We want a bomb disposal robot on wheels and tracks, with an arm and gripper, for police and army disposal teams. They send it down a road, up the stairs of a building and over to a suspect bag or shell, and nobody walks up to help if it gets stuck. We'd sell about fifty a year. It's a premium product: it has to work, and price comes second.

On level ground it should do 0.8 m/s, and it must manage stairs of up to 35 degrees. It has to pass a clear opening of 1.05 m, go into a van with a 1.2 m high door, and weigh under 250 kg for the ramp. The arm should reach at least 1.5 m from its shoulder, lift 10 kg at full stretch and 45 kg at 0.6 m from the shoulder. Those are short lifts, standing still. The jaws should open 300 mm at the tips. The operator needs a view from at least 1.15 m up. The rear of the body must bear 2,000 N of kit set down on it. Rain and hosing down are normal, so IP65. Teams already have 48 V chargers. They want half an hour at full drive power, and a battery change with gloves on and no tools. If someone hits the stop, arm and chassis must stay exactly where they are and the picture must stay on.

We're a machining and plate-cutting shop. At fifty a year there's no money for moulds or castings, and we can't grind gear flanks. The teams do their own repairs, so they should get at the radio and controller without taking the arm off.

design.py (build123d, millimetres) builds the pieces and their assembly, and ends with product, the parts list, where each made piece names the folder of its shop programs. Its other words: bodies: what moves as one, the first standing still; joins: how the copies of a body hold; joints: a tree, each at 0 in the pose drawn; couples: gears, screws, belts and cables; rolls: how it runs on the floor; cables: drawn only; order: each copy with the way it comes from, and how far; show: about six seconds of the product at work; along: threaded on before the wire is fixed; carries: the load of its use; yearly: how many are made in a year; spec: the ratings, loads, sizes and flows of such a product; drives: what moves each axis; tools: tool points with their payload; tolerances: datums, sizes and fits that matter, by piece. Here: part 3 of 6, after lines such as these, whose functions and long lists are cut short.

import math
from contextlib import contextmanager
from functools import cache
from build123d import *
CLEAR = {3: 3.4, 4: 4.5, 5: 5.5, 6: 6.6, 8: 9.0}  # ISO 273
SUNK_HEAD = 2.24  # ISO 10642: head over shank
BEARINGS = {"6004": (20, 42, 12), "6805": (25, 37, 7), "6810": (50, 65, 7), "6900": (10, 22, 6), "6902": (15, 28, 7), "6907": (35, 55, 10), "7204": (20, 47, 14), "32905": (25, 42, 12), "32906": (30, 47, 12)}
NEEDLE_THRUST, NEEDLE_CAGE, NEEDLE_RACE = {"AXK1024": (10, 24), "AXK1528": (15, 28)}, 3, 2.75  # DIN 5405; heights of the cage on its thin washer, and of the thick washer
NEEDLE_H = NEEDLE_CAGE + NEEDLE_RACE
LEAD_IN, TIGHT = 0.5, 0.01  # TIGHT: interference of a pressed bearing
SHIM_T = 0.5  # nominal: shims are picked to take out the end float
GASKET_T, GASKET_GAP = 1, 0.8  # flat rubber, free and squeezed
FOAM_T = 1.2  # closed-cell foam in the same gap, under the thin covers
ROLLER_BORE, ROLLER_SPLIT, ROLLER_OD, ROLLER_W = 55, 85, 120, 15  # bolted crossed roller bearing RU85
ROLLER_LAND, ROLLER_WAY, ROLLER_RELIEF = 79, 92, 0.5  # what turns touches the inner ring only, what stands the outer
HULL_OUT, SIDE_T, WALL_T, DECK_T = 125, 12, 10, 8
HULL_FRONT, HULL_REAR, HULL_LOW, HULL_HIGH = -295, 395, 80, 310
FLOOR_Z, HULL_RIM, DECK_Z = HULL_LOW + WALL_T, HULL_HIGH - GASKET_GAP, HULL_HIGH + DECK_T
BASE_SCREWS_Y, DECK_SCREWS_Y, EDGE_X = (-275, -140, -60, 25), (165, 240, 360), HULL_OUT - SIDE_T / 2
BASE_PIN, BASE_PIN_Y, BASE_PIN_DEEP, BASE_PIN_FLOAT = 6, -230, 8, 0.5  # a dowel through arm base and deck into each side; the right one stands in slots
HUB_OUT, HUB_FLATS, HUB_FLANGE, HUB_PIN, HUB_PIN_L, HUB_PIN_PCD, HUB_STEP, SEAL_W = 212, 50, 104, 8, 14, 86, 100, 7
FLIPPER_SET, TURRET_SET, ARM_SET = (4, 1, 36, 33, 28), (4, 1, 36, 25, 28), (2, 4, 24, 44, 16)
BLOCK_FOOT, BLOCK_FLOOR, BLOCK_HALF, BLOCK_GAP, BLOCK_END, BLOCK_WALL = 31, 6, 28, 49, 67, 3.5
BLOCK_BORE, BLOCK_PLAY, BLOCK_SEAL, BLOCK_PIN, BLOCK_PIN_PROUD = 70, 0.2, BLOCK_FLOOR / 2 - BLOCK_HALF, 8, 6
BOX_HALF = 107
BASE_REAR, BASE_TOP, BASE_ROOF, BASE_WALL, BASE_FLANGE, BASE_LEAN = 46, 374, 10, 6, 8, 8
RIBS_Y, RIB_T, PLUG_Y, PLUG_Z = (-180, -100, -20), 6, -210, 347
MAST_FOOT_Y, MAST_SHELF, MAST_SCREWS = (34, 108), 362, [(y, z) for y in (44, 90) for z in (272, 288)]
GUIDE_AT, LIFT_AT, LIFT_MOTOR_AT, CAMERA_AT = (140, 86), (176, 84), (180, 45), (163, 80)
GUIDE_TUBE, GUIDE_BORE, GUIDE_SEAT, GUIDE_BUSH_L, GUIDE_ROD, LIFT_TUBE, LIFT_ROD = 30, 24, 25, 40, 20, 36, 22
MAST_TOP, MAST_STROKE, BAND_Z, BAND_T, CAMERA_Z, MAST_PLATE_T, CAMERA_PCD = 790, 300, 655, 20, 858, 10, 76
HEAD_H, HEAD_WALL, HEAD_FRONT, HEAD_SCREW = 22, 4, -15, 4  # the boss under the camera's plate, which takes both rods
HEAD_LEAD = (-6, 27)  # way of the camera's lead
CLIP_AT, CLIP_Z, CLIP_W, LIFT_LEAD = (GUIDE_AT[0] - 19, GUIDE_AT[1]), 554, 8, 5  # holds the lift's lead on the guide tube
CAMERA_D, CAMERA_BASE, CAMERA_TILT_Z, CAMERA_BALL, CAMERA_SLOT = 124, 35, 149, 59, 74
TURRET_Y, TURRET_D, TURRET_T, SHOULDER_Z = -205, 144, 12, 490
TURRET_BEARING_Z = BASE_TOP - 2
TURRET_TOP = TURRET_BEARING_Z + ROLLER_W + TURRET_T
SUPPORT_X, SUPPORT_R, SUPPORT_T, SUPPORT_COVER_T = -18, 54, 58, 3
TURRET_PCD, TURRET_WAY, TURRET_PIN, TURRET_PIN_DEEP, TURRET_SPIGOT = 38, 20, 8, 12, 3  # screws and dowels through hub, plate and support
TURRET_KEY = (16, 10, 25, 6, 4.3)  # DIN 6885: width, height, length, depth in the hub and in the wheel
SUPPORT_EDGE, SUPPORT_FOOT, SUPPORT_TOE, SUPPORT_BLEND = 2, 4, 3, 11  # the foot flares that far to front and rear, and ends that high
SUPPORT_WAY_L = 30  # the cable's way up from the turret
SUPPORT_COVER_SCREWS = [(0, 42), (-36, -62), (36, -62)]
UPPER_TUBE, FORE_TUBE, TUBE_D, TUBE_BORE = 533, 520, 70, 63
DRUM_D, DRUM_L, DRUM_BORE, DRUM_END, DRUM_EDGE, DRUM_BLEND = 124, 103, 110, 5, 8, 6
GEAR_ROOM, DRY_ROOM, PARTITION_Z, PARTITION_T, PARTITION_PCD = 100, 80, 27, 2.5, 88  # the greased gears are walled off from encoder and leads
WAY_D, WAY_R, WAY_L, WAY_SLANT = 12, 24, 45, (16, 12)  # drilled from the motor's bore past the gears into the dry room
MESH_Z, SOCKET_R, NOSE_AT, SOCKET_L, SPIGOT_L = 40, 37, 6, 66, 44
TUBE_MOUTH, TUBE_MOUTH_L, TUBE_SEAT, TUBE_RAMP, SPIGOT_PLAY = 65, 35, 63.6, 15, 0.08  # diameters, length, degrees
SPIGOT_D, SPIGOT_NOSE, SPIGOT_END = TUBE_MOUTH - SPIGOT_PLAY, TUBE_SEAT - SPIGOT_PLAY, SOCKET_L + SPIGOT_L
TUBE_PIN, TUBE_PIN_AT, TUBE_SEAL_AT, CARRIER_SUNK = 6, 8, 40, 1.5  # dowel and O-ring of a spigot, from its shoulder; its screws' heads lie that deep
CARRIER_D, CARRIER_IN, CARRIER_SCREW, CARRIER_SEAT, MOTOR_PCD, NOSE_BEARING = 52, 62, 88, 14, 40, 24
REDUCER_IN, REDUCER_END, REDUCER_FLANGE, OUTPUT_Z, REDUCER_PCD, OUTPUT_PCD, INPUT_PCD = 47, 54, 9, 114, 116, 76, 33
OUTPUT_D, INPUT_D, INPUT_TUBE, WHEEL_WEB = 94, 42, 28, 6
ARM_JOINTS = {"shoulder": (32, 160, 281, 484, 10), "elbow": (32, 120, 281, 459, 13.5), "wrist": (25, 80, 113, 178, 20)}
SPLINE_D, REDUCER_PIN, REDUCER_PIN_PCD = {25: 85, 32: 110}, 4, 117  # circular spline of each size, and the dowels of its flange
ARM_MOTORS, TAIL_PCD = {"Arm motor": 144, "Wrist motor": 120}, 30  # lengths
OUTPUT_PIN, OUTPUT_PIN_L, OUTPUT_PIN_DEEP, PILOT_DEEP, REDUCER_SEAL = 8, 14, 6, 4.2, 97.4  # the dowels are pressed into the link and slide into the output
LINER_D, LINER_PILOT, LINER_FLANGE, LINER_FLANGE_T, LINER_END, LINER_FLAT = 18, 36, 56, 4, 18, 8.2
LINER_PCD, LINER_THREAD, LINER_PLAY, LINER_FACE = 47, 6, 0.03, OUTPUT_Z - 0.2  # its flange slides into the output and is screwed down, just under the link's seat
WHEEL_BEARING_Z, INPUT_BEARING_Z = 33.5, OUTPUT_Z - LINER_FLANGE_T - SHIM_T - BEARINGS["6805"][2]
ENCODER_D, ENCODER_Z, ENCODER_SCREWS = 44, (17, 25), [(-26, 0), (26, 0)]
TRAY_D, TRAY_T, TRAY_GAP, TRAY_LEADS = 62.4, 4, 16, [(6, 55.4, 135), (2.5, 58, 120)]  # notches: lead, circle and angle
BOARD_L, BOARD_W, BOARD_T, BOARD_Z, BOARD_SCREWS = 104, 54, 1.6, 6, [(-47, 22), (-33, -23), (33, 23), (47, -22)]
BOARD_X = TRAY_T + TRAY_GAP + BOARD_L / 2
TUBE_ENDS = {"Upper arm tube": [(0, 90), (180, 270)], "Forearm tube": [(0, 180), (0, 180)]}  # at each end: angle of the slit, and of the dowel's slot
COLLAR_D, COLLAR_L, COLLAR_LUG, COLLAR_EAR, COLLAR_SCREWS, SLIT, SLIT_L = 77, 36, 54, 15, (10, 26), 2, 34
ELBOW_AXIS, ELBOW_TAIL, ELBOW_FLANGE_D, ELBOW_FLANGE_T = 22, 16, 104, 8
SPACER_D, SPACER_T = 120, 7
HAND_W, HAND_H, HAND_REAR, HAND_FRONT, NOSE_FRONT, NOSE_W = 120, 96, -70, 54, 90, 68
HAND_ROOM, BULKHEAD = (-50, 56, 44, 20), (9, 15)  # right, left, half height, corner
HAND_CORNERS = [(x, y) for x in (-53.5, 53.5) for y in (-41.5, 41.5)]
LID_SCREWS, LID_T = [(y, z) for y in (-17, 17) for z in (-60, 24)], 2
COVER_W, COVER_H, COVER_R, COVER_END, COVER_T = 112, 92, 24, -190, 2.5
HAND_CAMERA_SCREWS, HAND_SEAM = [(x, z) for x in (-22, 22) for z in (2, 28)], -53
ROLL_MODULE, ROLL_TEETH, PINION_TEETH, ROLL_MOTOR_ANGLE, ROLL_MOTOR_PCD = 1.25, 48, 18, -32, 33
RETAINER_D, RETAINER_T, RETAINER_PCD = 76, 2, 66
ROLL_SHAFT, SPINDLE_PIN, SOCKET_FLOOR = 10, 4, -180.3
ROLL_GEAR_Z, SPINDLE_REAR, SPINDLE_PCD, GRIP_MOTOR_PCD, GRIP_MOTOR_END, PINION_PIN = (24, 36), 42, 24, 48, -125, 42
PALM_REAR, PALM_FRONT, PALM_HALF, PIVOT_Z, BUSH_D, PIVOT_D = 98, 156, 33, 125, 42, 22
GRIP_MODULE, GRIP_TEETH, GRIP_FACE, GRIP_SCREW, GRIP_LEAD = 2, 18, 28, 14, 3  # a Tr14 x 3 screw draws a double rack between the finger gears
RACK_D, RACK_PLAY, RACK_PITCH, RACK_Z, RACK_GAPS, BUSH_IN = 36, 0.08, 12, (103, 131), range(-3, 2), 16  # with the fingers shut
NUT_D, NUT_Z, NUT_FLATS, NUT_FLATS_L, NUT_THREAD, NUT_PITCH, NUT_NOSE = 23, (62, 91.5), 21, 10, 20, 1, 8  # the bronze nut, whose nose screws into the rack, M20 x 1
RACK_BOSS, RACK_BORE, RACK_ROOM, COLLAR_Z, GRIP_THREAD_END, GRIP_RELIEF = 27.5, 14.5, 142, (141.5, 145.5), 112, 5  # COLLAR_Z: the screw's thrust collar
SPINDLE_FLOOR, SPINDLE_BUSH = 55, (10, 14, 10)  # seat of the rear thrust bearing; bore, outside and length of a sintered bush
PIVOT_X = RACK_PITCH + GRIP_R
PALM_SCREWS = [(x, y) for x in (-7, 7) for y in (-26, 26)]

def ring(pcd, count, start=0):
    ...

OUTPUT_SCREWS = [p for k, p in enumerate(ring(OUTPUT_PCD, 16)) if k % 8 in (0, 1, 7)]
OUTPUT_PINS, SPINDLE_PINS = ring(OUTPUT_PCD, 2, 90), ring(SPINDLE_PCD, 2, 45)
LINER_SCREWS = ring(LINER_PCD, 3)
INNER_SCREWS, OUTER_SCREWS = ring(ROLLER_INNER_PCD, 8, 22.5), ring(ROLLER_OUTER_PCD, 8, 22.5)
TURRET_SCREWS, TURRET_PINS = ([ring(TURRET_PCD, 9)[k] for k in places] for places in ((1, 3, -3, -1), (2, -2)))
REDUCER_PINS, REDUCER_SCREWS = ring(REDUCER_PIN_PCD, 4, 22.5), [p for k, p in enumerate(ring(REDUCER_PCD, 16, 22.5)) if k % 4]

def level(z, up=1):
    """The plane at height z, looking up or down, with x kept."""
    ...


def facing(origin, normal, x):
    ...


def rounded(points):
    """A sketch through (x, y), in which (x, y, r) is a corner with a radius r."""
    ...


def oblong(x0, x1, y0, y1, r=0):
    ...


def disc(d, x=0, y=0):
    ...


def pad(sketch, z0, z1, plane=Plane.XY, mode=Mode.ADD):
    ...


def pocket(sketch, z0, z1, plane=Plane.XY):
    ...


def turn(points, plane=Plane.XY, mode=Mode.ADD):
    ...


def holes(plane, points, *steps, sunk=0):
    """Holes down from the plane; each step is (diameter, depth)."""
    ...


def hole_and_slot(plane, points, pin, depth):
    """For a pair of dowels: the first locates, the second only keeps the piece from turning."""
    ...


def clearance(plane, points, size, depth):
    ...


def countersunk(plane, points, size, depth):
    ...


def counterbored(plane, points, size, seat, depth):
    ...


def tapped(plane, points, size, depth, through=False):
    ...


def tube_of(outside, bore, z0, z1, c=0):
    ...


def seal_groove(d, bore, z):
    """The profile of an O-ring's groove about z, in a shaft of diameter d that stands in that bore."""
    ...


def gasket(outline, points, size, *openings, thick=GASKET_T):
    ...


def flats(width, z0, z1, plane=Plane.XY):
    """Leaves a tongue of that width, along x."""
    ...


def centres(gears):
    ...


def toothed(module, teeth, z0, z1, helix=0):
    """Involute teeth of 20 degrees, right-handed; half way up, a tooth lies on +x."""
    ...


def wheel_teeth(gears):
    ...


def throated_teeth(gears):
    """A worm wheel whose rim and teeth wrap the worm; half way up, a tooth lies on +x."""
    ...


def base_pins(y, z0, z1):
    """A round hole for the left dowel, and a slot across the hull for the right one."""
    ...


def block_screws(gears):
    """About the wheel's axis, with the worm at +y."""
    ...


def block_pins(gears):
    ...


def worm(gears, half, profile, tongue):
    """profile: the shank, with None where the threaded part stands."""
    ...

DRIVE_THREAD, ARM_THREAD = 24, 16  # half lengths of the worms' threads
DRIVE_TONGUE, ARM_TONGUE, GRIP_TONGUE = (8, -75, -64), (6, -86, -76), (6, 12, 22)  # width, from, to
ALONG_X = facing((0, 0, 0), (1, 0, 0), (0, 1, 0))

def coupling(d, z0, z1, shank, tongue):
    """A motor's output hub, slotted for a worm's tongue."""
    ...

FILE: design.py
def make_mast_foot():
    """x and y as on the robot; z = 0 is the shelf."""
    low, (y0, y1) = MAST_SCREWS[0][1] - 10 - MAST_SHELF, MAST_FOOT_Y
    with BuildPart() as foot:
        pad(rounded([(HULL_OUT, low), (HULL_OUT + 12, low), (HULL_OUT + 12, -16, 11), (202, -16), (202, 0), (HULL_OUT, 0)]), -y1, -y0, Plane.XZ)
        clearance(facing((HULL_OUT + 12, 0, -MAST_SHELF), (1, 0, 0), (0, 1, 0)), MAST_SCREWS, 6, 12)
        holes(level(0), [GUIDE_AT], (GUIDE_BORE - 4, 12))
        clearance(level(0), [LIFT_AT, LIFT_MOTOR_AT], 6, 16)
    return foot.part


def make_guide_tube():
    high = MAST_TOP - MAST_SHELF
    with BuildPart() as tube:
        turn(tube_of(GUIDE_TUBE, GUIDE_BORE, 0, high))
        holes(level(high), [(0, 0)], (GUIDE_SEAT, GUIDE_BUSH_L), sunk=GUIDE_SEAT + 2 * LEAD_IN)  # the bush's seat
    return tube.part


def make_guide_plug():
    with BuildPart() as plug:
        turn([(0, -11), (GUIDE_BORE / 2 - 2 + 0.035, -11, LEAD_IN), (GUIDE_BORE / 2 - 2 + 0.035, 0), (GUIDE_BORE / 2 - 0.12, 0), (GUIDE_BORE / 2 - 0.12, 20, 1), (0, 20)])
    return plug.part


def make_guide_bush():
    with BuildPart() as bush:
        turn(tube_of(GUIDE_SEAT + 0.07, GUIDE_ROD + 0.2, -GUIDE_BUSH_L, 0, LEAD_IN))
    return bush.part


def make_guide_rod():
    with BuildPart() as rod:
        pad(disc(GUIDE_ROD), -450, 0)
        tapped(level(0), [(0, 0)], 6, 14)
    return rod.part


def make_mast_band():
    (x0, y0), (x1, y1) = GUIDE_AT, LIFT_AT
    with BuildPart() as band:
        pad(rounded([(x0 - 21, y0 - 22, 20), (x1 + 25, y1 - 25, 24), (x1 + 25, y1 + 25, 24), (x0 - 21, y0 + 22, 20)]), 0, BAND_T)
        holes(level(BAND_T), [GUIDE_AT], (GUIDE_TUBE + 0.2, BAND_T))
        holes(level(BAND_T), [LIFT_AT], (LIFT_TUBE + 0.2, BAND_T))
        for (x, y), d in ((GUIDE_AT, GUIDE_TUBE), (LIFT_AT, LIFT_TUBE)):
            tapped(facing((x, y + 27, BAND_T / 2), (0, 1, 0), (1, 0, 0)), [(0, 0)], 5, 30 - d / 2, through=True)
    return band.part


def make_cable_clip():
    """About the lead, which runs along y."""
    with BuildPart() as clip:
        pad(disc(LIFT_LEAD + 3) + oblong(2, 6, -7, 7), -CLIP_W / 2, CLIP_W / 2, Plane.XZ)
        pocket(disc(LIFT_LEAD) + oblong(-LIFT_LEAD, 0, -1.5, 1.5), -CLIP_W / 2, CLIP_W / 2, Plane.XZ)
        pocket(disc(GUIDE_TUBE + 0.1, GUIDE_AT[0] - CLIP_AT[0]), -7, 7)
    return clip.part


def camera_screws():
    return ring(CAMERA_PCD, 4, 45)


def mast_rods():
    """Place under the camera, and diameter."""
    return [(x - CAMERA_AT[0], y - CAMERA_AT[1], d) for (x, y), d in ((GUIDE_AT, GUIDE_ROD), (LIFT_AT, LIFT_ROD))]


def make_mast_plate():
    (x0, y0, d0), (x1, y1, d1) = rods = mast_rods()
    r0, r1, low = d0 / 2 + HEAD_WALL, d1 / 2 + HEAD_WALL, -MAST_PLATE_T - HEAD_H
    with BuildPart() as plate:
        pad(oblong(-38, 38, -35, 35, 8), -MAST_PLATE_T, 0)
        pad(rounded([(x0 - r0, HEAD_FRONT, 8), (x1 + r1, HEAD_FRONT, 8), (x1 + r1, y1 + r1, r1), (x0 - r0, y0 + r0, r0)]), low, -MAST_PLATE_T)
        for x, y, d in rods:
            holes(level(low, -1), [(x, -y)], (d + 0.2, HEAD_H))
            countersunk(level(0), [(x, y)], 6, MAST_PLATE_T)
            tapped(facing((x, HEAD_FRONT, low + HEAD_H / 2), (0, -1, 0), (1, 0, 0)), [(0, 0)], HEAD_SCREW, y - HEAD_FRONT, through=True)
        clearance(level(0), camera_screws(), 5, MAST_PLATE_T)
        holes(level(0), [HEAD_LEAD], (10, MAST_PLATE_T))
    return plate.part


def make_lift_case():
    """About its tube, standing on the shelf."""
    high, motor = MAST_TOP - MAST_SHELF, (LIFT_MOTOR_AT[0] - LIFT_AT[0], LIFT_MOTOR_AT[1] - LIFT_AT[1])
    piston = high - 32 - MAST_STROKE - 20
    with BuildPart() as case:
        pad(rounded([(-20, 20, 19), (motor[0] - 20, motor[1] - 20, 19), (motor[0] + 20, motor[1] - 20, 19), (20, 20, 19)]), 0, 36)
        turn(tube_of(38, 0, 30, 143, 2), Plane((*motor, 0)))
        turn([(0, 36), (LIFT_TUBE / 2, 36), (LIFT_TUBE / 2, high, 1), (LIFT_ROD / 2 + 0.05, high), (LIFT_ROD / 2 + 0.05, high - 32), (15.05, high - 32), (15.05, piston), (0, piston)])
        holes(level(0, -1), [(0, 0), (motor[0], -motor[1])], (6, 12))
    return case.part


def make_lift_rod():
    top, piston = CAMERA_Z - MAST_PLATE_T - MAST_SHELF, MAST_TOP - MAST_SHELF - 32 - MAST_STROKE
    with BuildPart() as rod:
        turn([(0, piston - 20), (15, piston - 20), (15, piston), (LIFT_ROD / 2, piston), (LIFT_ROD / 2, top), (0, top)])
        holes(level(top), [(0, 0)], (6, 14))
    return rod.part


def make_camera_base():
    with BuildPart() as base:
        turn([(0, 0), (CAMERA_D / 2, 0, 1), (CAMERA_D / 2, CAMERA_BASE, 1), (30.05, CAMERA_BASE), (30.05, CAMERA_BASE - 15), (0, CAMERA_BASE - 15)])
        holes(level(0, -1), camera_screws(), (5, 10))
    return base.part


def make_camera_fork():
    r, z0, z = CAMERA_D / 2, CAMERA_BASE + 0.3, CAMERA_TILT_Z
    with BuildPart() as fork:
        revolve(Plane.XZ * rounded([(0, CAMERA_BASE - 15), (30, CAMERA_BASE - 15), (30, z0), (r - 1, z0), (r, z0 + 1), (r, z0 + 19), (r - 1.5, z0 + 21), (r - 1.5, z + r - 1.5, r - 1.6), (0, z + r - 1.5)]), Axis.Z)
        pocket(rounded([(-CAMERA_SLOT / 2, z - CAMERA_BALL - 1, 36), (CAMERA_SLOT / 2, z - CAMERA_BALL - 1, 36), (CAMERA_SLOT / 2, z + r), (-CAMERA_SLOT / 2, z + r)]), -r, r, Plane.XZ)
        for side in (-1, 1):
            holes(facing((side * CAMERA_SLOT / 2, 0, z), (-side, 0, 0), (0, 1, 0)), [(0, 0)], (20.1, 8))
            holes(facing((side * r, 0, z), (side, 0, 0), (0, side, 0)), [(y, h) for y in (-22, 22) for h in (-42, 2)], (6, 9))  # screws of the cheek covers
            pocket(Face(Wire.make_circle(r), [Wire.make_circle(r - 2.2)]) & oblong(side * CAMERA_SLOT / 2, side * r, -r, r), z - CAMERA_BALL, z - CAMERA_BALL + 0.8)
    return fork.part


def camera_eyes():
    """Frames of the lens window and the two lamps on the ball, with their diameters."""
    eyes = []
    for angle, d in ((0, 38), (-42, 22), (42, 22)):
        way = Vector(0, -math.cos(math.radians(angle)), math.sin(math.radians(angle)))
        eyes.append((facing(way * (math.sqrt(CAMERA_BALL ** 2 - d * d / 4) - 2), way, (1, 0, 0)), d))
    return eyes


def make_camera_ball():
    half = CAMERA_SLOT / 2 - 0.5
    with BuildPart() as ball:
        add(Rot(0, 90, 0) * Solid.make_sphere(CAMERA_BALL))
        pad(rounded([(-half, -CAMERA_BALL - 0.5, 36), (half, -CAMERA_BALL - 0.5, 36), (half, CAMERA_BALL + 1), (-half, CAMERA_BALL + 1)]), -70, 70, Plane.XZ, Mode.INTERSECT)
        pad(disc(20), -half - 8, half + 8, ALONG_X)
        for plane, d in camera_eyes():
            pocket(disc(d), 0, 10, plane)
    return ball.part


# ================================================================ turret
def base_screws():
    return [(x, y - TURRET_Y) for x in (-EDGE_X, EDGE_X) for y in BASE_SCREWS_Y]


def base_outline():
    return oblong(-HULL_OUT, HULL_OUT, HULL_FRONT - TURRET_Y, BASE_REAR - TURRET_Y, 3)


def base_room():
    return oblong(BASE_WALL - BOX_HALF, BOX_HALF - BASE_WALL, HULL_FRONT + BASE_LEAN + 5 - TURRET_Y, BASE_REAR - BASE_WALL - TURRET_Y, 11)


def make_arm_base():
    """Origin on the turret's axis, on the deck."""
    front, rear, high = HULL_FRONT - TURRET_Y, BASE_REAR - TURRET_Y, BASE_TOP - DECK_Z
    seat, under = TURRET_BEARING_Z - DECK_Z, HULL_RIM - HULL_HIGH
    flank = [p for y in RIBS_Y for y0, y1 in [(y - TURRET_Y - RIB_T / 2, y - TURRET_Y + RIB_T / 2)] for p in ((BOX_HALF, y0, 6.5), (HULL_OUT - 2, y0), (HULL_OUT - 2, y1), (BOX_HALF, y1, 6.5))]
    flank = [(BOX_HALF, front), *flank, (BOX_HALF, rear)]
    with BuildPart() as base:
        pad(rounded(flank + [(-p[0], *p[1:]) for p in flank[::-1]]), BASE_FLANGE, high)
        for side in (-1, 1):
            pocket(rounded([(side * BOX_HALF, high), (side * HULL_OUT, BASE_FLANGE + 6), (side * HULL_OUT, high)]), -rear, -front, Plane.XZ)
        pocket(rounded([(front, BASE_FLANGE + 6), (front + BASE_LEAN, high), (front, high)]), -HULL_OUT, HULL_OUT, ALONG_X)
        pad(base_outline(), under, BASE_FLANGE)
        pocket(base_room(), under, high - BASE_ROOF)
        holes(level(high), [(0, 0)], (ROLLER_OD, high - seat), (ROLLER_WAY, BASE_ROOF))
        tapped(level(seat), OUTER_SCREWS, 5, seat - high + BASE_ROOF, through=True)
        countersunk(level(high), [(y, x) for x, y in block_screws(TURRET_SET)], 6, BASE_ROOF)
        holes(level(high - BASE_ROOF, -1), [(y, x) for x, y in block_pins(TURRET_SET)], (BLOCK_PIN + 0.02, BLOCK_PIN_PROUD + 0.5))
        base_pins(BASE_PIN_Y - TURRET_Y, under, BASE_FLANGE)
        clearance(level(BASE_FLANGE), base_screws(), 6, BASE_FLANGE - under)
        tapped(facing((-BOX_HALF, PLUG_Y - TURRET_Y, PLUG_Z - DECK_Z), (-1, 0, 0), (0, 1, 0)), [(0, 0)], 12, BASE_WALL, through=True)
    return base.part


TURRET_MESH = BASE_TOP - BASE_ROOF - BLOCK_FOOT
TURRET_HUB_TOP = TURRET_TOP - TURRET_T - TURRET_SPIGOT - TURRET_MESH

def make_turret_wheel():
    face, (wide, *_, proud) = TURRET_SET[4] / 2, TURRET_KEY
    with BuildPart() as wheel:
        throated_teeth(TURRET_SET)
        extrude(Pos(0, 0, -face) * (disc(ROLLER_BORE) + oblong(-ROLLER_BORE / 2 - proud, 0, -wide / 2, wide / 2)), 2 * face, dir=(0, 0, 1), mode=Mode.SUBTRACT, clean=False)
    return wheel.part


def make_turret_hub():
    """z from the wheel's middle.."""
    c, r, face, (wide, _, long, sunk, _) = LEAD_IN, ROLLER_BORE / 2 - 0.015, TURRET_SET[4] / 2, TURRET_KEY
    with BuildPart() as hub:
        turn([(TURRET_WAY / 2, -face, c), (r, -face, c), (r, face), (35, face, c), (35, face + 5, c), (r, face + 5), (r, TURRET_HUB_TOP, c), (TURRET_WAY / 2, TURRET_HUB_TOP, c)])
        pocket(oblong(-face - wide, long - face + 2.5, -wide / 2, wide / 2, 2.5), ROLLER_BORE / 2 - sunk, ROLLER_BORE, facing((0, 0, 0), (-1, 0, 0), (0, 0, 1)))
        clearance(level(TURRET_HUB_TOP), TURRET_SCREWS, 8, TURRET_HUB_TOP + face)
        holes(level(TURRET_HUB_TOP), TURRET_PINS, (TURRET_PIN, TURRET_PIN_DEEP))
    return hub.part


def make_turret_key():
    wide, high, long, *_ = TURRET_KEY
    with BuildPart() as key:
        pad(oblong(0, long, -wide / 2, wide / 2), 0, high)
    return key.part


def make_turret_cap():
    """Keeps the wheel on its hub and shuts the gear case.."""
    face, boss = -TURRET_SET[4] / 2, BLOCK_BORE - BLOCK_PLAY
    with BuildPart() as cap:
        turn([(TURRET_WAY / 2, -BLOCK_HALF, 1), (boss / 2, -BLOCK_HALF, LEAD_IN), *seal_groove(boss, BLOCK_BORE, BLOCK_SEAL), (boss / 2, face, 1), (TURRET_WAY / 2, face, LEAD_IN)])
        clearance(level(face), TURRET_SCREWS, 8, BLOCK_HALF)
    return cap.part


def make_turret_plate():
    r, skirt, pilot_r = TURRET_D / 2, 1 - (TURRET_BEARING_Z + ROLLER_W - BASE_TOP), ROLLER_BORE / 2 - 0.02
    with BuildPart() as plate:
        turn([(TURRET_WAY / 2, -TURRET_SPIGOT), (pilot_r, -TURRET_SPIGOT), (pilot_r, 0), (ROLLER_LAND / 2, 0), (ROLLER_LAND / 2, ROLLER_RELIEF), (62, ROLLER_RELIEF), (62, skirt), (r, skirt, LEAD_IN),
              (r, 0), (r - 1, 0), (r - 1, 1), (r, 1), (r, TURRET_T, 2), (TURRET_WAY / 2, TURRET_T, 1)])
        counterbored(level(TURRET_T), INNER_SCREWS, 5, 5.5, TURRET_T)
        clearance(level(TURRET_T), TURRET_SCREWS, 8, TURRET_T + TURRET_SPIGOT)
        holes(level(TURRET_T), TURRET_PINS, (TURRET_PIN + 0.02, TURRET_T + TURRET_SPIGOT))
    return plate.part


def support_outline():
    low = TURRET_TOP - SHOULDER_Z
    return rounded([(-SUPPORT_R, low), (SUPPORT_R, low), (SUPPORT_R, SUPPORT_R, SUPPORT_R), (-SUPPORT_R, SUPPORT_R, SUPPORT_R)])


def support_room():
    return oblong(-24, 24, -66, 24, 11)  # for the cable's loop


def pilot(deep=OUTPUT_PIN_DEEP):
    """In the face at z = 0, which lies on a reducer: the recess for the liner's pilot and its O-ring, and the holes for two dowels."""
    holes(level(0, -1), [(0, 0)], (LINER_PILOT, PILOT_DEEP))
    holes(level(0, -1), OUTPUT_PINS, (OUTPUT_PIN, deep))


def make_shoulder_support():
    """z along the shoulder's axis from the reducer's face, y up."""
    under = facing((0, TURRET_TOP - SHOULDER_Z, -SUPPORT_X), (0, -1, 0), (0, 0, 1))
    low, flare = TURRET_TOP - SHOULDER_Z, SUPPORT_TOE + math.sqrt(SUPPORT_BLEND ** 2 - (SUPPORT_BLEND - SUPPORT_FOOT) ** 2)
    foot = oblong(-SUPPORT_R - SUPPORT_FOOT, SUPPORT_R + SUPPORT_FOOT, low, low + flare) - [disc(2 * SUPPORT_BLEND, side * (SUPPORT_R + SUPPORT_BLEND), low + flare) for side in (-1, 1)]
    with BuildPart() as support:
        pad(support_outline() + foot, 0, SUPPORT_T - GASKET_GAP)
        pocket(support_room(), 10, SUPPORT_T)
        pilot()
        holes(level(10), [(0, 0)], (20, 10))
        holes(under, [(0, 0)], (TURRET_WAY, SUPPORT_WAY_L))
        counterbored(level(SUPPORT_T), OUTPUT_SCREWS, 6, SUPPORT_T - 19, SUPPORT_T)
        tapped(level(SUPPORT_T), SUPPORT_COVER_SCREWS, 4, 9)
        tapped(under, TURRET_SCREWS, 8, 18)
        holes(under, TURRET_PINS, (TURRET_PIN + 0.02, 14))
    return support.part


def make_support_gasket():
    return gasket(support_outline(), SUPPORT_COVER_SCREWS, 4, support_room(), thick=FOAM_T)


def make_support_cover():
    with BuildPart() as cover:
        pad(support_outline(), 0, SUPPORT_COVER_T)
        fillet(cover.edges().group_by(Axis.Z)[-1], SUPPORT_EDGE)
        clearance(level(SUPPORT_COVER_T), SUPPORT_COVER_SCREWS, 4, SUPPORT_COVER_T)
    return cover.part


# ================================================================ shoulder, elbow and wrist
def socket_body(nose, end):
    """A round-nosed barrel about x, from the nose's centre to its flat end."""
    tip = nose + math.copysign(SOCKET_R, nose - end)
    return Solid.revolve(rounded([(end, 0), (end, -SOCKET_R), (tip, -SOCKET_R, SOCKET_R), (tip, 0)]), 360, Axis.X)


def spigot():
    step = SOCKET_L + SLIT_L
    return [(0, SOCKET_L), (SPIGOT_D / 2, SOCKET_L), (SPIGOT_D / 2, step), (SPIGOT_NOSE / 2, step), *seal_groove(SPIGOT_NOSE, TUBE_SEAT, SOCKET_L + TUBE_SEAL_AT), (SPIGOT_NOSE / 2, SPIGOT_END, 1), (0, SPIGOT_END)]


CARRIER = facing((0, centres(ARM_SET), MESH_Z), (1, 0, 0), (0, -1, -1))  # in the drum: z along the worm, x toward the cable way
CABLE_WAY = Plane(CARRIER.from_local_coords((WAY_R, 0, -CARRIER_IN)), z_dir=(-1, *(math.tan(math.radians(a)) for a in WAY_SLANT)))
PARTITION_SCREWS = ring(PARTITION_PCD, 4)


def carrier_screws(r):
    return [Plane(CARRIER.location * facing((0, way * r, -CARRIER_SCREW), (0, way, 0), (1, 0, 0)).location) for way in (-1, 1)]


def make_drum():
    """z along the joint from the closed end; the tube leaves at a tangent toward -x, with the worm on its axis."""
    axis = facing((0, centres(ARM_SET), MESH_Z), (-1, 0, 0), (0, 1, 0))
    _, seat, wide = BEARINGS["6900"]
    deep = SPIGOT_END + NOSE_BEARING + wide
    with BuildPart() as drum:
        turn(tube_of(DRUM_D, 0, 0, DRUM_L), Plane.XY.rotated((0, 0, -90)))
        fillet(drum.edges().sort_by(Axis.Z)[0], DRUM_EDGE)
        add(Pos(0, centres(ARM_SET), MESH_Z) * socket_body(NOSE_AT, -SOCKET_L))
        fillet([e for e in drum.edges() if e.geom_type not in (GeomType.LINE, GeomType.CIRCLE)], DRUM_BLEND)
        turn(spigot(), axis)
        holes(level(DRUM_L), [(0, 0)], (DRUM_BORE, DRUM_L - REDUCER_END + 0.5), (GEAR_ROOM, DRUM_L - PARTITION_Z), (DRY_ROOM, DRUM_L - DRUM_END), sunk=DRUM_BORE + 2 * LEAD_IN)
        holes(axis.offset(SPIGOT_END), [(0, 0)], (CARRIER_D, SPIGOT_END - CARRIER_IN), (30, SPIGOT_END + NOSE_BEARING), (seat - TIGHT, deep), (seat - 0.5, deep + SHIM_T), (17, deep + 1.5), sunk=CARRIER_D + 1)
        pocket(disc(WAY_D), -WAY_L, WAY_L, CABLE_WAY)
        tapped(level(DRUM_L), REDUCER_SCREWS, 3, 12)
        holes(level(DRUM_L), REDUCER_PINS, (REDUCER_PIN, 8))  # reamed through the reducer's flange
        tapped(level(PARTITION_Z), PARTITION_SCREWS, 3, 7)
        for face in carrier_screws(TUBE_MOUTH / 2):
            holes(face, [(0, 0)], (CLEAR[4], 8), sunk=SUNK_HEAD * 4 + 2 * CARRIER_SUNK)
        holes(level(MESH_Z + TUBE_MOUTH / 2), [(-SOCKET_L - TUBE_PIN_AT, centres(ARM_SET))], (TUBE_PIN, 8))
    return drum.part


def make_partition():
    """In the drum's coordinates. Its boss carries the worm wheel's bearing, and inside it the lip seal that runs on the liner.."""
    c, low, top, seat, pilot_r = LEAD_IN, ENCODER_Z[1], PARTITION_Z + PARTITION_T, PARTITION_Z + 1, DRY_ROOM / 2 - 0.015
    r, z = BEARINGS["6810"][0] / 2 - 0.01, WHEEL_BEARING_Z
    with BuildPart() as wall:
        turn([(10, low), (pilot_r, low, c), (pilot_r, PARTITION_Z), (GEAR_ROOM / 2 - 1, PARTITION_Z), (GEAR_ROOM / 2 - 1, top), (r + 4.5, top), (r + 4.5, z - 0.5), (r + 2, z - 0.5), (r + 2, z), (r, z), (r, MESH_Z, c),
              (r - 3, MESH_Z), (r - 3, seat + SEAL_W), (15, seat + SEAL_W, c), (15, seat), (10, seat)])
        countersunk(level(top), PARTITION_SCREWS, 3, PARTITION_T)
        tapped(level(low, -1), ENCODER_SCREWS, 3, 5)
    return wall.part


def make_arm_worm():
    c, near, far = LEAD_IN, -CARRIER_IN - BEARINGS["6902"][2], NOSE_BEARING + BEARINGS["6900"][2]
    return worm(ARM_SET, ARM_THREAD, [(0, ARM_TONGUE[1]), (5.5, ARM_TONGUE[1], c), (5.5, near), (7.5, near, c), (7.5, -CARRIER_IN), (9, -CARRIER_IN), None,
                                      (9, NOSE_BEARING - 2), (6.5, NOSE_BEARING - 2), (6.5, NOSE_BEARING), (5, NOSE_BEARING), (5, far, c), (0, far)], ARM_TONGUE)


def make_arm_wheel():
    (_, outside, wide), face, seat = BEARINGS["6810"], ARM_SET[4] / 2, REDUCER_IN - MESH_Z
    with BuildPart() as wheel:
        wheel_teeth(ARM_SET)
        holes(level(-face, -1), [(0, 0)], (outside - TIGHT, face + WHEEL_BEARING_Z + wide - MESH_Z), (outside - 4, face + seat - WHEEL_WEB), (22, 2 * face), sunk=outside + 2 * LEAD_IN)
        holes(level(face), [(0, 0)], (INPUT_D + 0.02, face - seat))
        clearance(level(seat), ring(INPUT_PCD, 4), 4, WHEEL_WEB)
    return wheel.part


def make_motor_carrier():
    """z along the worm, the cable way at +x. Its face and its sealed bearing shut the gear room.."""
    _, seat, wide = BEARINGS["6902"]
    c, r = LEAD_IN, CARRIER_D / 2 - 0.02
    with BuildPart() as carrier:
        turn([(11, -SPIGOT_END, c), (r, -SPIGOT_END, c), (r, -CARRIER_IN, c), ((seat - TIGHT) / 2, -CARRIER_IN, c), ((seat - TIGHT) / 2, -CARRIER_IN - wide), (11, -CARRIER_IN - wide)])
        counterbored(level(-CARRIER_IN), ring(MOTOR_PCD, 4, 45), 4, SPIGOT_END - CARRIER_IN - CARRIER_SEAT, SPIGOT_END - CARRIER_IN)
        pocket(oblong(17.5, 32, -5.5, 5.5), -SPIGOT_END, -CARRIER_IN)  # cable way
        for way in (-1, 1):
            tapped(facing((0, way * r, -CARRIER_SCREW), (0, way, 0), (1, 0, 0)), [(0, 0)], 4, 9)
    return carrier.part


def arm_motor(name):
    """In the carrier's coordinates: motor, brake and encoder in one can."""
    face, tail = -SPIGOT_END, -SPIGOT_END - ARM_MOTORS[name]
    with BuildPart() as motor:
        turn([(0, tail), (20, tail, 1), (20, tail + 20), (22, tail + 20), (22, tail + 44), (24, tail + 44, 1), (24, face - 12), (23, face - 12), (23, face),
              (10.98, face), (10.98, face + 3), (8.05, face + 3), (8.05, face - 13), (0, face - 13)])
        pocket(oblong(17, 30, -5.5, 5.5), face - 24, face)  # the leads pass here
        holes(level(face), ring(MOTOR_PCD, 4, 45), (4, 8))
        holes(level(tail, -1), ring(TAIL_PCD, 2, 90), (4, 8))
    return motor.part


def make_arm_motor_hub():
    """Its sleeve holds the near bearing against the worm's shoulder."""
    slotted = coupling(16, -SPIGOT_END - 13, -77, 11, ARM_TONGUE)
    with BuildPart() as hub:
        add(slotted)
        turn(tube_of(18, 11.4, -90, -CARRIER_IN - BEARINGS["6902"][2] - 0.05))
    return hub.part


def reducer_housing(joint):
    """In the drum's coordinates. Its lower end is the circular spline itself; the shoulder's flange has eight corners."""
    pilot_d, spline, top = DRUM_BORE - 0.04, SPLINE_D[ARM_JOINTS[joint][0]] - 0.04, DRUM_L + REDUCER_FLANGE
    step = [(spline / 2, DRUM_L - 11), (pilot_d / 2, DRUM_L - 11, 1)] if spline < pilot_d else []
    with BuildPart() as housing:
        turn([(INPUT_TUBE / 2 + 0.1, REDUCER_END), (spline / 2, REDUCER_END, 1), *step, *seal_groove(pilot_d, DRUM_BORE, REDUCER_SEAL), (pilot_d / 2, DRUM_L), (INPUT_TUBE / 2 + 0.1, DRUM_L)])
        pad(rounded(ring(DRUM_D / math.cos(math.pi / 8), 8, 22.5)) if joint == "shoulder" else disc(DRUM_D), DRUM_L, top)
        pocket(disc(OUTPUT_D + 0.1), 99, top)
        counterbored(level(top), REDUCER_SCREWS, 3, 3.2, REDUCER_FLANGE)
        holes(level(top), REDUCER_PINS, (REDUCER_PIN + 0.02, REDUCER_FLANGE))
    return housing.part


def make_reducer_output():
    lip, seat, step = INPUT_TUBE / 2 + 0.5, BEARINGS["6805"][1] / 2, OUTPUT_Z - LINER_FLANGE_T
    with BuildPart() as output:
        turn([(lip, 99.1), (OUTPUT_D / 2, 99.1), (OUTPUT_D / 2, OUTPUT_Z, LEAD_IN), (LINER_FLANGE / 2, OUTPUT_Z, LEAD_IN), (LINER_FLANGE / 2, step), (seat, step, LEAD_IN),
              (seat, INPUT_BEARING_Z - 0.2), (seat - 2, INPUT_BEARING_Z - 0.2), (seat - 2, INPUT_BEARING_Z - 1), (lip, INPUT_BEARING_Z - 1)])
        holes(level(OUTPUT_Z), OUTPUT_SCREWS, (6, 13))
        hole_and_slot(level(OUTPUT_Z), OUTPUT_PINS, OUTPUT_PIN, OUTPUT_PIN_L - OUTPUT_PIN_DEEP + 0.5)
        holes(level(step), LINER_SCREWS, (3, LINER_THREAD))
    return output.part


def make_reducer_input():
    (bore, _, wide), z = BEARINGS["6805"], INPUT_BEARING_Z
    with BuildPart() as shaft:
        turn([(10.5, REDUCER_IN), (INPUT_D / 2, REDUCER_IN), (INPUT_D / 2, 53.8), (INPUT_TUBE / 2, 53.8), (INPUT_TUBE / 2, z), (bore / 2, z), (bore / 2, z + wide, LEAD_IN), (10.5, z + wide)])
        holes(level(REDUCER_IN, -1), ring(INPUT_PCD, 4), (4, 6.8))
    return shaft.part


def make_grommet():
    """Its flange lies in the wrist spacer, its neck in the hand case's wall.."""
    with BuildPart() as bush:
        turn([(4.5, 3.5), (10, 3.5), (10, SPACER_T), (7, SPACER_T), (7, SPACER_T + 11), (4.5, SPACER_T + 11)])
    return bush.part


def make_liner():
    """Turns with the output: guards the cable, backs the input's upper bearing, centres the next link, and drives the encoder by its flat.."""
    r, step, flange, pilot_r = LINER_D / 2, OUTPUT_Z - LINER_FLANGE_T, (LINER_FLANGE - LINER_PLAY) / 2, LINER_PILOT / 2 - 0.025
    with BuildPart() as liner:
        turn([(7, LINER_END, LEAD_IN), (r, LINER_END, LEAD_IN), (r, step), (flange, step, LEAD_IN), (flange, LINER_FACE), (pilot_r, LINER_FACE), (pilot_r, OUTPUT_Z + 3, LEAD_IN), (7, OUTPUT_Z + 3, 1.5)])
        pocket(oblong(LINER_FLAT, r, -r, r), LINER_END, ENCODER_Z[1] + 1)
        countersunk(level(LINER_FACE), LINER_SCREWS, 3, LINER_FLANGE_T)
    return liner.part


def make_board_tray():
    """On the motor's tail, inside the tube: x along it. The two trays of the upper arm lie back to back.."""
    end = BOARD_X + BOARD_L / 2
    with BuildPart() as tray:
        pad(disc(TRAY_D), 0, TRAY_T, ALONG_X)
        pad(oblong(-30, 30, 1, 8) - oblong(-BOARD_W / 2 - 0.5, BOARD_W / 2 + 0.5, 3, 8), TRAY_T, end, ALONG_X)
        pocket(oblong(TRAY_T, TRAY_T + TRAY_GAP, -18, 18, 3), 1, 3)  # the lead between two boards passes here
        for x, y in BOARD_SCREWS:
            pad(disc(8, BOARD_X + x, y), 3, BOARD_Z)
        holes(level(BOARD_Z), [(BOARD_X + x, y) for x, y in BOARD_SCREWS], (2.2, BOARD_Z))
        for d, pcd, angle in TRAY_LEADS:  # each grips a lead
            pocket(Rot(0, 0, angle) * (disc(d, pcd / 2) + oblong(pcd / 2, TRAY_D, -0.4 * d, 0.4 * d)), 0, TRAY_T, ALONG_X)
        pocket(disc(10, 0, 14), 0, TRAY_T, ALONG_X)  # the motor's own leads
        clearance(ALONG_X.offset(TRAY_T), ring(TAIL_PCD, 2, 45), 4, TRAY_T)
    return tray.part


def make_joint_board():
    with BuildPart() as board:
        pad(oblong(-BOARD_L / 2, BOARD_L / 2, -BOARD_W / 2, BOARD_W / 2), 0, BOARD_T)
        holes(level(BOARD_T), BOARD_SCREWS, (3.2, BOARD_T))
    return board.part


def encoder_rotor(play):
    z0, z1 = ENCODER_Z
    return [(0, LINER_END - play), (12 + play, LINER_END - play), (12 + play, z0 + 3 - play), (17 + play, z0 + 3 - play), (17 + play, z1 - 3 + play), (12 + play, z1 - 3 + play), (12 + play, z1 - 0.5 + play), (0, z1 - 0.5 + play)]


def make_joint_encoder():
    z0, z1 = ENCODER_Z
    with BuildPart() as case:
        pad(disc(ENCODER_D), z0, z1)
        pad(oblong(ENCODER_SCREWS[0][0] - 4, ENCODER_SCREWS[1][0] + 4, -4, 4, 4), z1 - 2, z1)
        pocket(disc(24.1), z0, z1)
        turn(encoder_rotor(0.05), mode=Mode.SUBTRACT)
        clearance(level(z1), ENCODER_SCREWS, 3, 2)
    return case.part


def make_joint_encoder_ring():
    with BuildPart() as rotor:
        turn(encoder_rotor(0))
        pocket(disc(LINER_D + 0.02) - oblong(LINER_FLAT + 0.01, LINER_D, -LINER_D, LINER_D), *ENCODER_Z)
    return rotor.part


def arm_tube(length, ends):
    """Both ends are bored. Under each collar it has a slit, and a slot for the spigot's dowel."""
    key, deep, mouth, seat, run = TUBE_PIN / 2 + 0.05, TUBE_PIN_AT + TUBE_PIN, TUBE_MOUTH / 2, TUBE_SEAT / 2, 1 / math.tan(math.radians(TUBE_RAMP))
    bored = [(mouth + LEAD_IN, 0), (mouth, LEAD_IN * run), (mouth, TUBE_MOUTH_L), (seat, TUBE_MOUTH_L + (mouth - seat) * run), (seat, SPIGOT_L + 1), (TUBE_BORE / 2, SPIGOT_L + 2)]
    with BuildPart() as tube:
        turn([(TUBE_D / 2, length), (TUBE_D / 2, 0), *bored, *[(r, length - z) for r, z in bored[::-1]]])
        for end, (slit, slot) in zip((0, length), ends):
            pocket(oblong(-SLIT / 2, SLIT / 2, end - SLIT_L, end + SLIT_L, SLIT / 2), 0, TUBE_D, ALONG_X.rotated((0, 0, slit)))
            pocket(oblong(-key, key, end - deep, end + deep, 2.5), 0, TUBE_D, ALONG_X.rotated((0, 0, slot)))
    return tube.part


def make_upper_arm_tube():
    return arm_tube(UPPER_TUBE, TUBE_ENDS["Upper arm tube"])


def make_forearm_tube():
    return arm_tube(FORE_TUBE, TUBE_ENDS["Forearm tube"])


def collar_screws():
    return [(COLLAR_LUG - 12, z) for z in COLLAR_SCREWS]


def make_tube_collar():
    r = COLLAR_D / 2
    with BuildPart() as collar:
        pad(disc(COLLAR_D), 0, COLLAR_L)
        pad(rounded([(0, -COLLAR_EAR), (COLLAR_LUG, -COLLAR_EAR, 2), (COLLAR_LUG, COLLAR_EAR, 2), (0, COLLAR_EAR)]), 0, COLLAR_L)
        fillet([e for e in collar.edges().filter_by(Axis.Z) if 0 < e.center().X < r and abs(e.center().Y) > 1], 4.5)
        holes(level(COLLAR_L), [(0, 0)], (TUBE_D, COLLAR_L))
        counterbored(facing((0, r, 0), (0, 1, 0), (1, 0, 0)), [(x, -z) for x, z in collar_screws()], 6, r - COLLAR_EAR + 5, r)
        tapped(Plane.XZ.offset(r), collar_screws(), 6, r, through=True)
        pocket(oblong(0, COLLAR_LUG, -SLIT / 2, SLIT / 2), 0, COLLAR_L)
    return collar.part


def make_elbow_socket():
    """z from the reducer's face, y along the forearm."""
    axis = facing((0, 0, ELBOW_AXIS), (0, 1, 0), (1, 0, 0))
    tail = -ELBOW_TAIL - SOCKET_R
    with BuildPart() as socket:
        add(Pos(0, 0, ELBOW_AXIS) * Rot(0, 0, 90) * socket_body(-ELBOW_TAIL, SOCKET_L))
        pocket(oblong(-70, 70, -70, 70), -SOCKET_R, ELBOW_AXIS)
        pad(rounded([(SOCKET_R, SOCKET_L), (-SOCKET_R, SOCKET_L), (-SOCKET_R, tail, SOCKET_R), (SOCKET_R, tail, SOCKET_R)]), ELBOW_FLANGE_T, ELBOW_AXIS)
        pad(rounded([(SOCKET_R, SOCKET_L), (-SOCKET_R, SOCKET_L), (-ELBOW_FLANGE_D / 2 - 1, 22, 50), (-ELBOW_FLANGE_D / 2 - 1, tail, 52), (ELBOW_FLANGE_D / 2 + 1, tail, 52), (ELBOW_FLANGE_D / 2 + 1, 22, 50)]), 0, ELBOW_FLANGE_T)
        turn(spigot(), axis)
        holes(axis.offset(SPIGOT_END), [(0, 0)], (50, SPIGOT_L - 14), (30, SPIGOT_END + 14))
        holes(level(ELBOW_AXIS - TUBE_MOUTH / 2, -1), [(0, -SOCKET_L - TUBE_PIN_AT)], (TUBE_PIN, 8))
        pilot()
        holes(level(0, -1), [(0, 0)], (20, ELBOW_AXIS))
        counterbored(level(ELBOW_AXIS + SOCKET_R), OUTPUT_SCREWS, 6, ELBOW_AXIS + SOCKET_R - ELBOW_FLANGE_T, ELBOW_AXIS + SOCKET_R)
    return socket.part


def make_wrist_spacer():
    with BuildPart() as spacer:
        turn(tube_of(SPACER_D, 20, 0, SPACER_T, 1))
        pilot(SPACER_T)
        clearance(level(SPACER_T), OUTPUT_SCREWS, 6, SPACER_T)
    return spacer.part


# ================================================================ hand
ROLL_CENTRES = ROLL_MODULE * (ROLL_TEETH + PINION_TEETH) / 2
ROLL_MOTOR_AT = ring(2 * ROLL_CENTRES, 1, ROLL_MOTOR_ANGLE)[0]
HAND_LEFT = facing((HAND_W / 2, 0, 0), (1, 0, 0), (0, 1, 0))
HAND_RIGHT = facing((HAND_ROOM[0], 0, 0), (1, 0, 0), (0, 0, 1))
HAND_TOP = facing((0, HAND_H / 2, 0), (0, 1, 0), (-1, 0, 0))


def hand_room(play=0):
    right, left, half, r = HAND_ROOM
    return oblong(right + play, left - play, play - half, half - play, r - play)


def hand_outline():
    return oblong(-HAND_W / 2, HAND_W / 2, -HAND_H / 2, HAND_H / 2, 3)


def roll_motor_screws():
    return ring(ROLL_MOTOR_PCD, 4, ROLL_MOTOR_ANGLE + 45)


def make_hand_case():
    wall, bulkhead = HAND_W / 2 + HAND_ROOM[0], level(BULKHEAD[1])
    with BuildPart() as case:
        pad(hand_outline(), HAND_REAR + GASKET_GAP, HAND_FRONT)
        pocket(hand_room(), HAND_REAR, BULKHEAD[0])
        pocket(hand_room(), BULKHEAD[1], HAND_FRONT)
        holes(bulkhead, [(0, 0)], (44, 6))
        holes(bulkhead, [ROLL_MOTOR_AT], (26, 6))
        clearance(bulkhead, [(ROLL_MOTOR_AT[0] + x, ROLL_MOTOR_AT[1] + y) for x, y in roll_motor_screws()], 3, 6)
        tapped(level(HAND_FRONT), HAND_CORNERS, 5, 13)
        tapped(level(HAND_REAR + GASKET_GAP, -1), HAND_CORNERS, 5, 13)
        holes(HAND_RIGHT, [(0, 0)], (14, wall))
        clearance(HAND_RIGHT, OUTPUT_SCREWS, 6, wall)
        holes(HAND_LEFT, [(y, x) for x, y in OUTPUT_SCREWS], (11, 4))  # the driver reaches the wrist screws through these
        tapped(HAND_LEFT, LID_SCREWS, 3, 4, through=True)
        tapped(HAND_TOP, HAND_CAMERA_SCREWS, 3, 4, through=True)
        holes(HAND_TOP, [(0, 0)], (7, 4))
        pocket(oblong(-HAND_W, HAND_W, HAND_SEAM - 0.5, HAND_SEAM + 0.5), -0.5, 0, HAND_TOP)
    return case.part


def lid_outline():
    return oblong(-38, 38, HAND_REAR + 3, HAND_FRONT - 2, 6)


def make_lid_gasket():
    return gasket(lid_outline(), LID_SCREWS, 3, thick=FOAM_T)


def make_hand_lid():
    with BuildPart() as lid:
        pad(lid_outline(), 0, LID_T)
        clearance(level(LID_T), LID_SCREWS, 3, LID_T)
    return lid.part


def make_cover_gasket():
    return gasket(hand_outline(), HAND_CORNERS, 5, hand_room())


def make_hand_cover():
    w, h, t = COVER_W / 2, COVER_H / 2, COVER_T
    with BuildPart() as cover:
        pad(oblong(-w, w, -h, h, COVER_R), COVER_END, HAND_REAR - 4)
        fillet(cover.edges().group_by(Axis.Z)[0], 4)
        pad(hand_outline(), HAND_REAR - 4, HAND_REAR)
        pocket(oblong(t - w, w - t, t - h, h - t, COVER_R - t), COVER_END + 3, HAND_REAR)
        turn(tube_of(38, 32.3, COVER_END + 3, GRIP_MOTOR_END - 35))  # socket for the slip ring, whose lug lies in the slot
        turn(tube_of(33, 27, COVER_END + 3, SOCKET_FLOOR))
        pocket(oblong(-20, 0, -6, 6), SOCKET_FLOOR, GRIP_MOTOR_END - 35)
        clearance(level(HAND_REAR), HAND_CORNERS, 5, 4)
    return cover.part


NOSE_SEAT = HAND_FRONT + 6
FRONT_BEARING = NOSE_FRONT - 2 - BEARINGS["6907"][2]


def make_hand_nose():
    _, seat, wide = BEARINGS["6907"]
    back = level(HAND_FRONT, -1)
    with BuildPart() as nose:
        pad(hand_outline(), HAND_FRONT, NOSE_FRONT)
        for side in (-1, 1):
            pocket(rounded([(side * HAND_W / 2, NOSE_SEAT), (side * NOSE_W / 2, NOSE_FRONT), (side * HAND_W / 2, NOSE_FRONT)]), -HAND_H / 2, HAND_H / 2, Plane.XZ)
        pad(hand_room(0.05), HAND_FRONT - RETAINER_T, HAND_FRONT)
        holes(level(HAND_FRONT - RETAINER_T, -1), [(0, 0)], (RETAINER_D + 1, RETAINER_T))
        holes(back, [(0, 0)], (seat, FRONT_BEARING + wide - HAND_FRONT), (50, NOSE_FRONT - HAND_FRONT), sunk=seat + 2 * LEAD_IN)
        tapped(back, ring(RETAINER_PCD, 4, 45), 3, 8)
        counterbored(level(NOSE_FRONT), HAND_CORNERS, 5, NOSE_FRONT - NOSE_SEAT, NOSE_FRONT - HAND_FRONT)
    return nose.part


def make_nose_spacer():
    _, seat, wide = BEARINGS["6907"]
    with BuildPart() as spacer:  # between the bearings' outer rings
        turn(tube_of(seat - 0.1, 49, HAND_FRONT + wide, FRONT_BEARING, LEAD_IN))
    return spacer.part


def make_nose_retainer():
    with BuildPart() as retainer:
        turn(tube_of(RETAINER_D, 50, HAND_FRONT - RETAINER_T, HAND_FRONT))
        clearance(level(HAND_FRONT), ring(RETAINER_PCD, 4, 45), 3, RETAINER_T)
    return retainer.part


GRIP_THREAD_START, PALM_FLOOR = SPINDLE_FLOOR + NEEDLE_H + SHIM_T, COLLAR_Z[1] + NEEDLE_H
RACK_RIM = facing((0, RACK_BOSS / 2, NUT_Z[1] + NUT_NOSE / 2), (0, 1, 0), (1, 0, 0))


def make_roll_spindle():
    c, r, shoulder, (shaft, bush, long) = LEAD_IN, BEARINGS["6907"][0] / 2, NOSE_FRONT - 2, SPINDLE_BUSH
    way, room, step = NEEDLE_THRUST["AXK1024"][1] / 2 + 0.5, RACK_BOSS / 2 + 1, NUT_Z[1] - 1
    with BuildPart() as spindle:
        turn([(bush / 2, SPINDLE_REAR, c), (r, SPINDLE_REAR, c), (r, shoulder), (20.5, shoulder), (20.5, NOSE_FRONT + 0.5), (34, NOSE_FRONT + 0.5, c), (34, PALM_REAR, c), (RACK_D / 2 - 0.02, PALM_REAR), (RACK_D / 2 - 0.02, PALM_REAR + 2, c),
              (room, PALM_REAR + 2, c), (room, step), (way, step, c), (way, SPINDLE_FLOOR), (shaft / 2 + 0.25, SPINDLE_FLOOR), (shaft / 2 + 0.25, SPINDLE_REAR + long), (bush / 2, SPINDLE_REAR + long)])
        holes(level(SPINDLE_REAR, -1), [(x, -y) for x, y in SPINDLE_PINS], (SPINDLE_PIN, 7))
        tapped(level(SPINDLE_REAR, -1), ring(SPINDLE_PCD, 4), 4, 9)
        counterbored(level(NOSE_FRONT + 0.5, -1), PALM_SCREWS, 4, 4.2, PALM_REAR - NOSE_FRONT)
    return spindle.part


def make_roll_gear():
    z0, z1 = ROLL_GEAR_Z
    with BuildPart() as gear:
        add(toothed(ROLL_MODULE, ROLL_TEETH, z0, z1))
        turn(tube_of(41, 0, z1, HAND_FRONT))
        holes(level(HAND_FRONT), [(0, 0)], (BEARINGS["6907"][0] + 0.12, HAND_FRONT - SPINDLE_REAR), (12, HAND_FRONT - z0))
        holes(level(z0, -1), [(0, 0)], (36, 5))
        clearance(level(SPINDLE_REAR), ring(SPINDLE_PCD, 4), 4, SPINDLE_REAR - z0)
        holes(level(SPINDLE_REAR), SPINDLE_PINS, (SPINDLE_PIN + 0.02, SPINDLE_REAR - z0))
        tapped(level(z0, -1), ring(GRIP_MOTOR_PCD, 4, 45), 3, 7.5)
    return gear.part

def make_roll_pinion():
    z0, z1 = ROLL_GEAR_Z[0] - 1, ROLL_GEAR_Z[1] + 1
    with BuildPart() as pinion:
        add(toothed(ROLL_MODULE, PINION_TEETH, z0, z1))
        turn(tube_of(17, 0, z1, PINION_PIN + 5))
        holes(level(PINION_PIN + 5), [(0, 0)], (ROLL_SHAFT + 0.02, PINION_PIN + 5 - z0))
        holes(facing((9, 0, PINION_PIN), (1, 0, 0), (0, 1, 0)), [(0, 0)], (3, 18))
    return pinion.part


def make_palm():
    """Screw, nut, rack and gears in it take 20 g of lithium grease with MoS2."""
    with BuildPart() as palm:
        pad(oblong(-PIVOT_X - 27, PIVOT_X + 27, PALM_REAR, PALM_FRONT, 27), -PALM_HALF, PALM_HALF, Plane.XZ)
        holes(Plane.XZ.offset(PALM_HALF), [(-PIVOT_X, PIVOT_Z), (PIVOT_X, PIVOT_Z)], (BUSH_D, 2 * PALM_HALF))
        holes(level(PALM_REAR, -1), [(0, 0)], (RACK_D, RACK_ROOM - PALM_REAR), (NEEDLE_THRUST["AXK1528"][1] + 0.2, PALM_FLOOR - PALM_REAR))
        tapped(level(PALM_REAR, -1), PALM_SCREWS, 4, 10)
    return palm.part


def make_grip_screw():
    """Tr14 x 3, DIN 103."""
    c, r, tail, (nose, collar), relief = LEAD_IN, GRIP_SCREW / 2, SPINDLE_BUSH[0] / 2 - 0.01, NEEDLE_THRUST["AXK1528"], GRIP_THREAD_END + GRIP_RELIEF
    with BuildPart() as screw:
        turn([(0, GRIP_TONGUE[1]), (4.75, GRIP_TONGUE[1], c), (4.75, SPINDLE_REAR - 1), (tail, SPINDLE_REAR - 1), (tail, GRIP_THREAD_START), (r, GRIP_THREAD_START, c), (r, GRIP_THREAD_END), (5.1, GRIP_THREAD_END), (5.1, relief),
              (r, relief), (r, COLLAR_Z[0]), (collar / 2 - 0.5, COLLAR_Z[0], c), (collar / 2 - 0.5, COLLAR_Z[1], c), (nose / 2 - 0.01, COLLAR_Z[1]), (nose / 2 - 0.01, PALM_FLOOR - 0.5, c), (0, PALM_FLOOR - 0.5)])
        flats(*GRIP_TONGUE)
    return screw.part


def make_grip_nut():
    """Its flanks bear 12 MPa at the rated grip and 15 at the peak.."""
    c, (rear, shoulder), bore, r = LEAD_IN, NUT_Z, GRIP_SCREW / 2, NUT_THREAD / 2
    relief, end = shoulder + 1.5 * NUT_PITCH, shoulder + NUT_NOSE
    with BuildPart() as sleeve:
        turn([(bore, rear), (NUT_D / 2, rear, c), (NUT_D / 2, shoulder), (r - 0.7, shoulder), (r - 0.7, relief), (r, relief), (r, end, 0.7), (bore, end)])
        flats(NUT_FLATS, rear, rear + NUT_FLATS_L)
    return sleeve.part
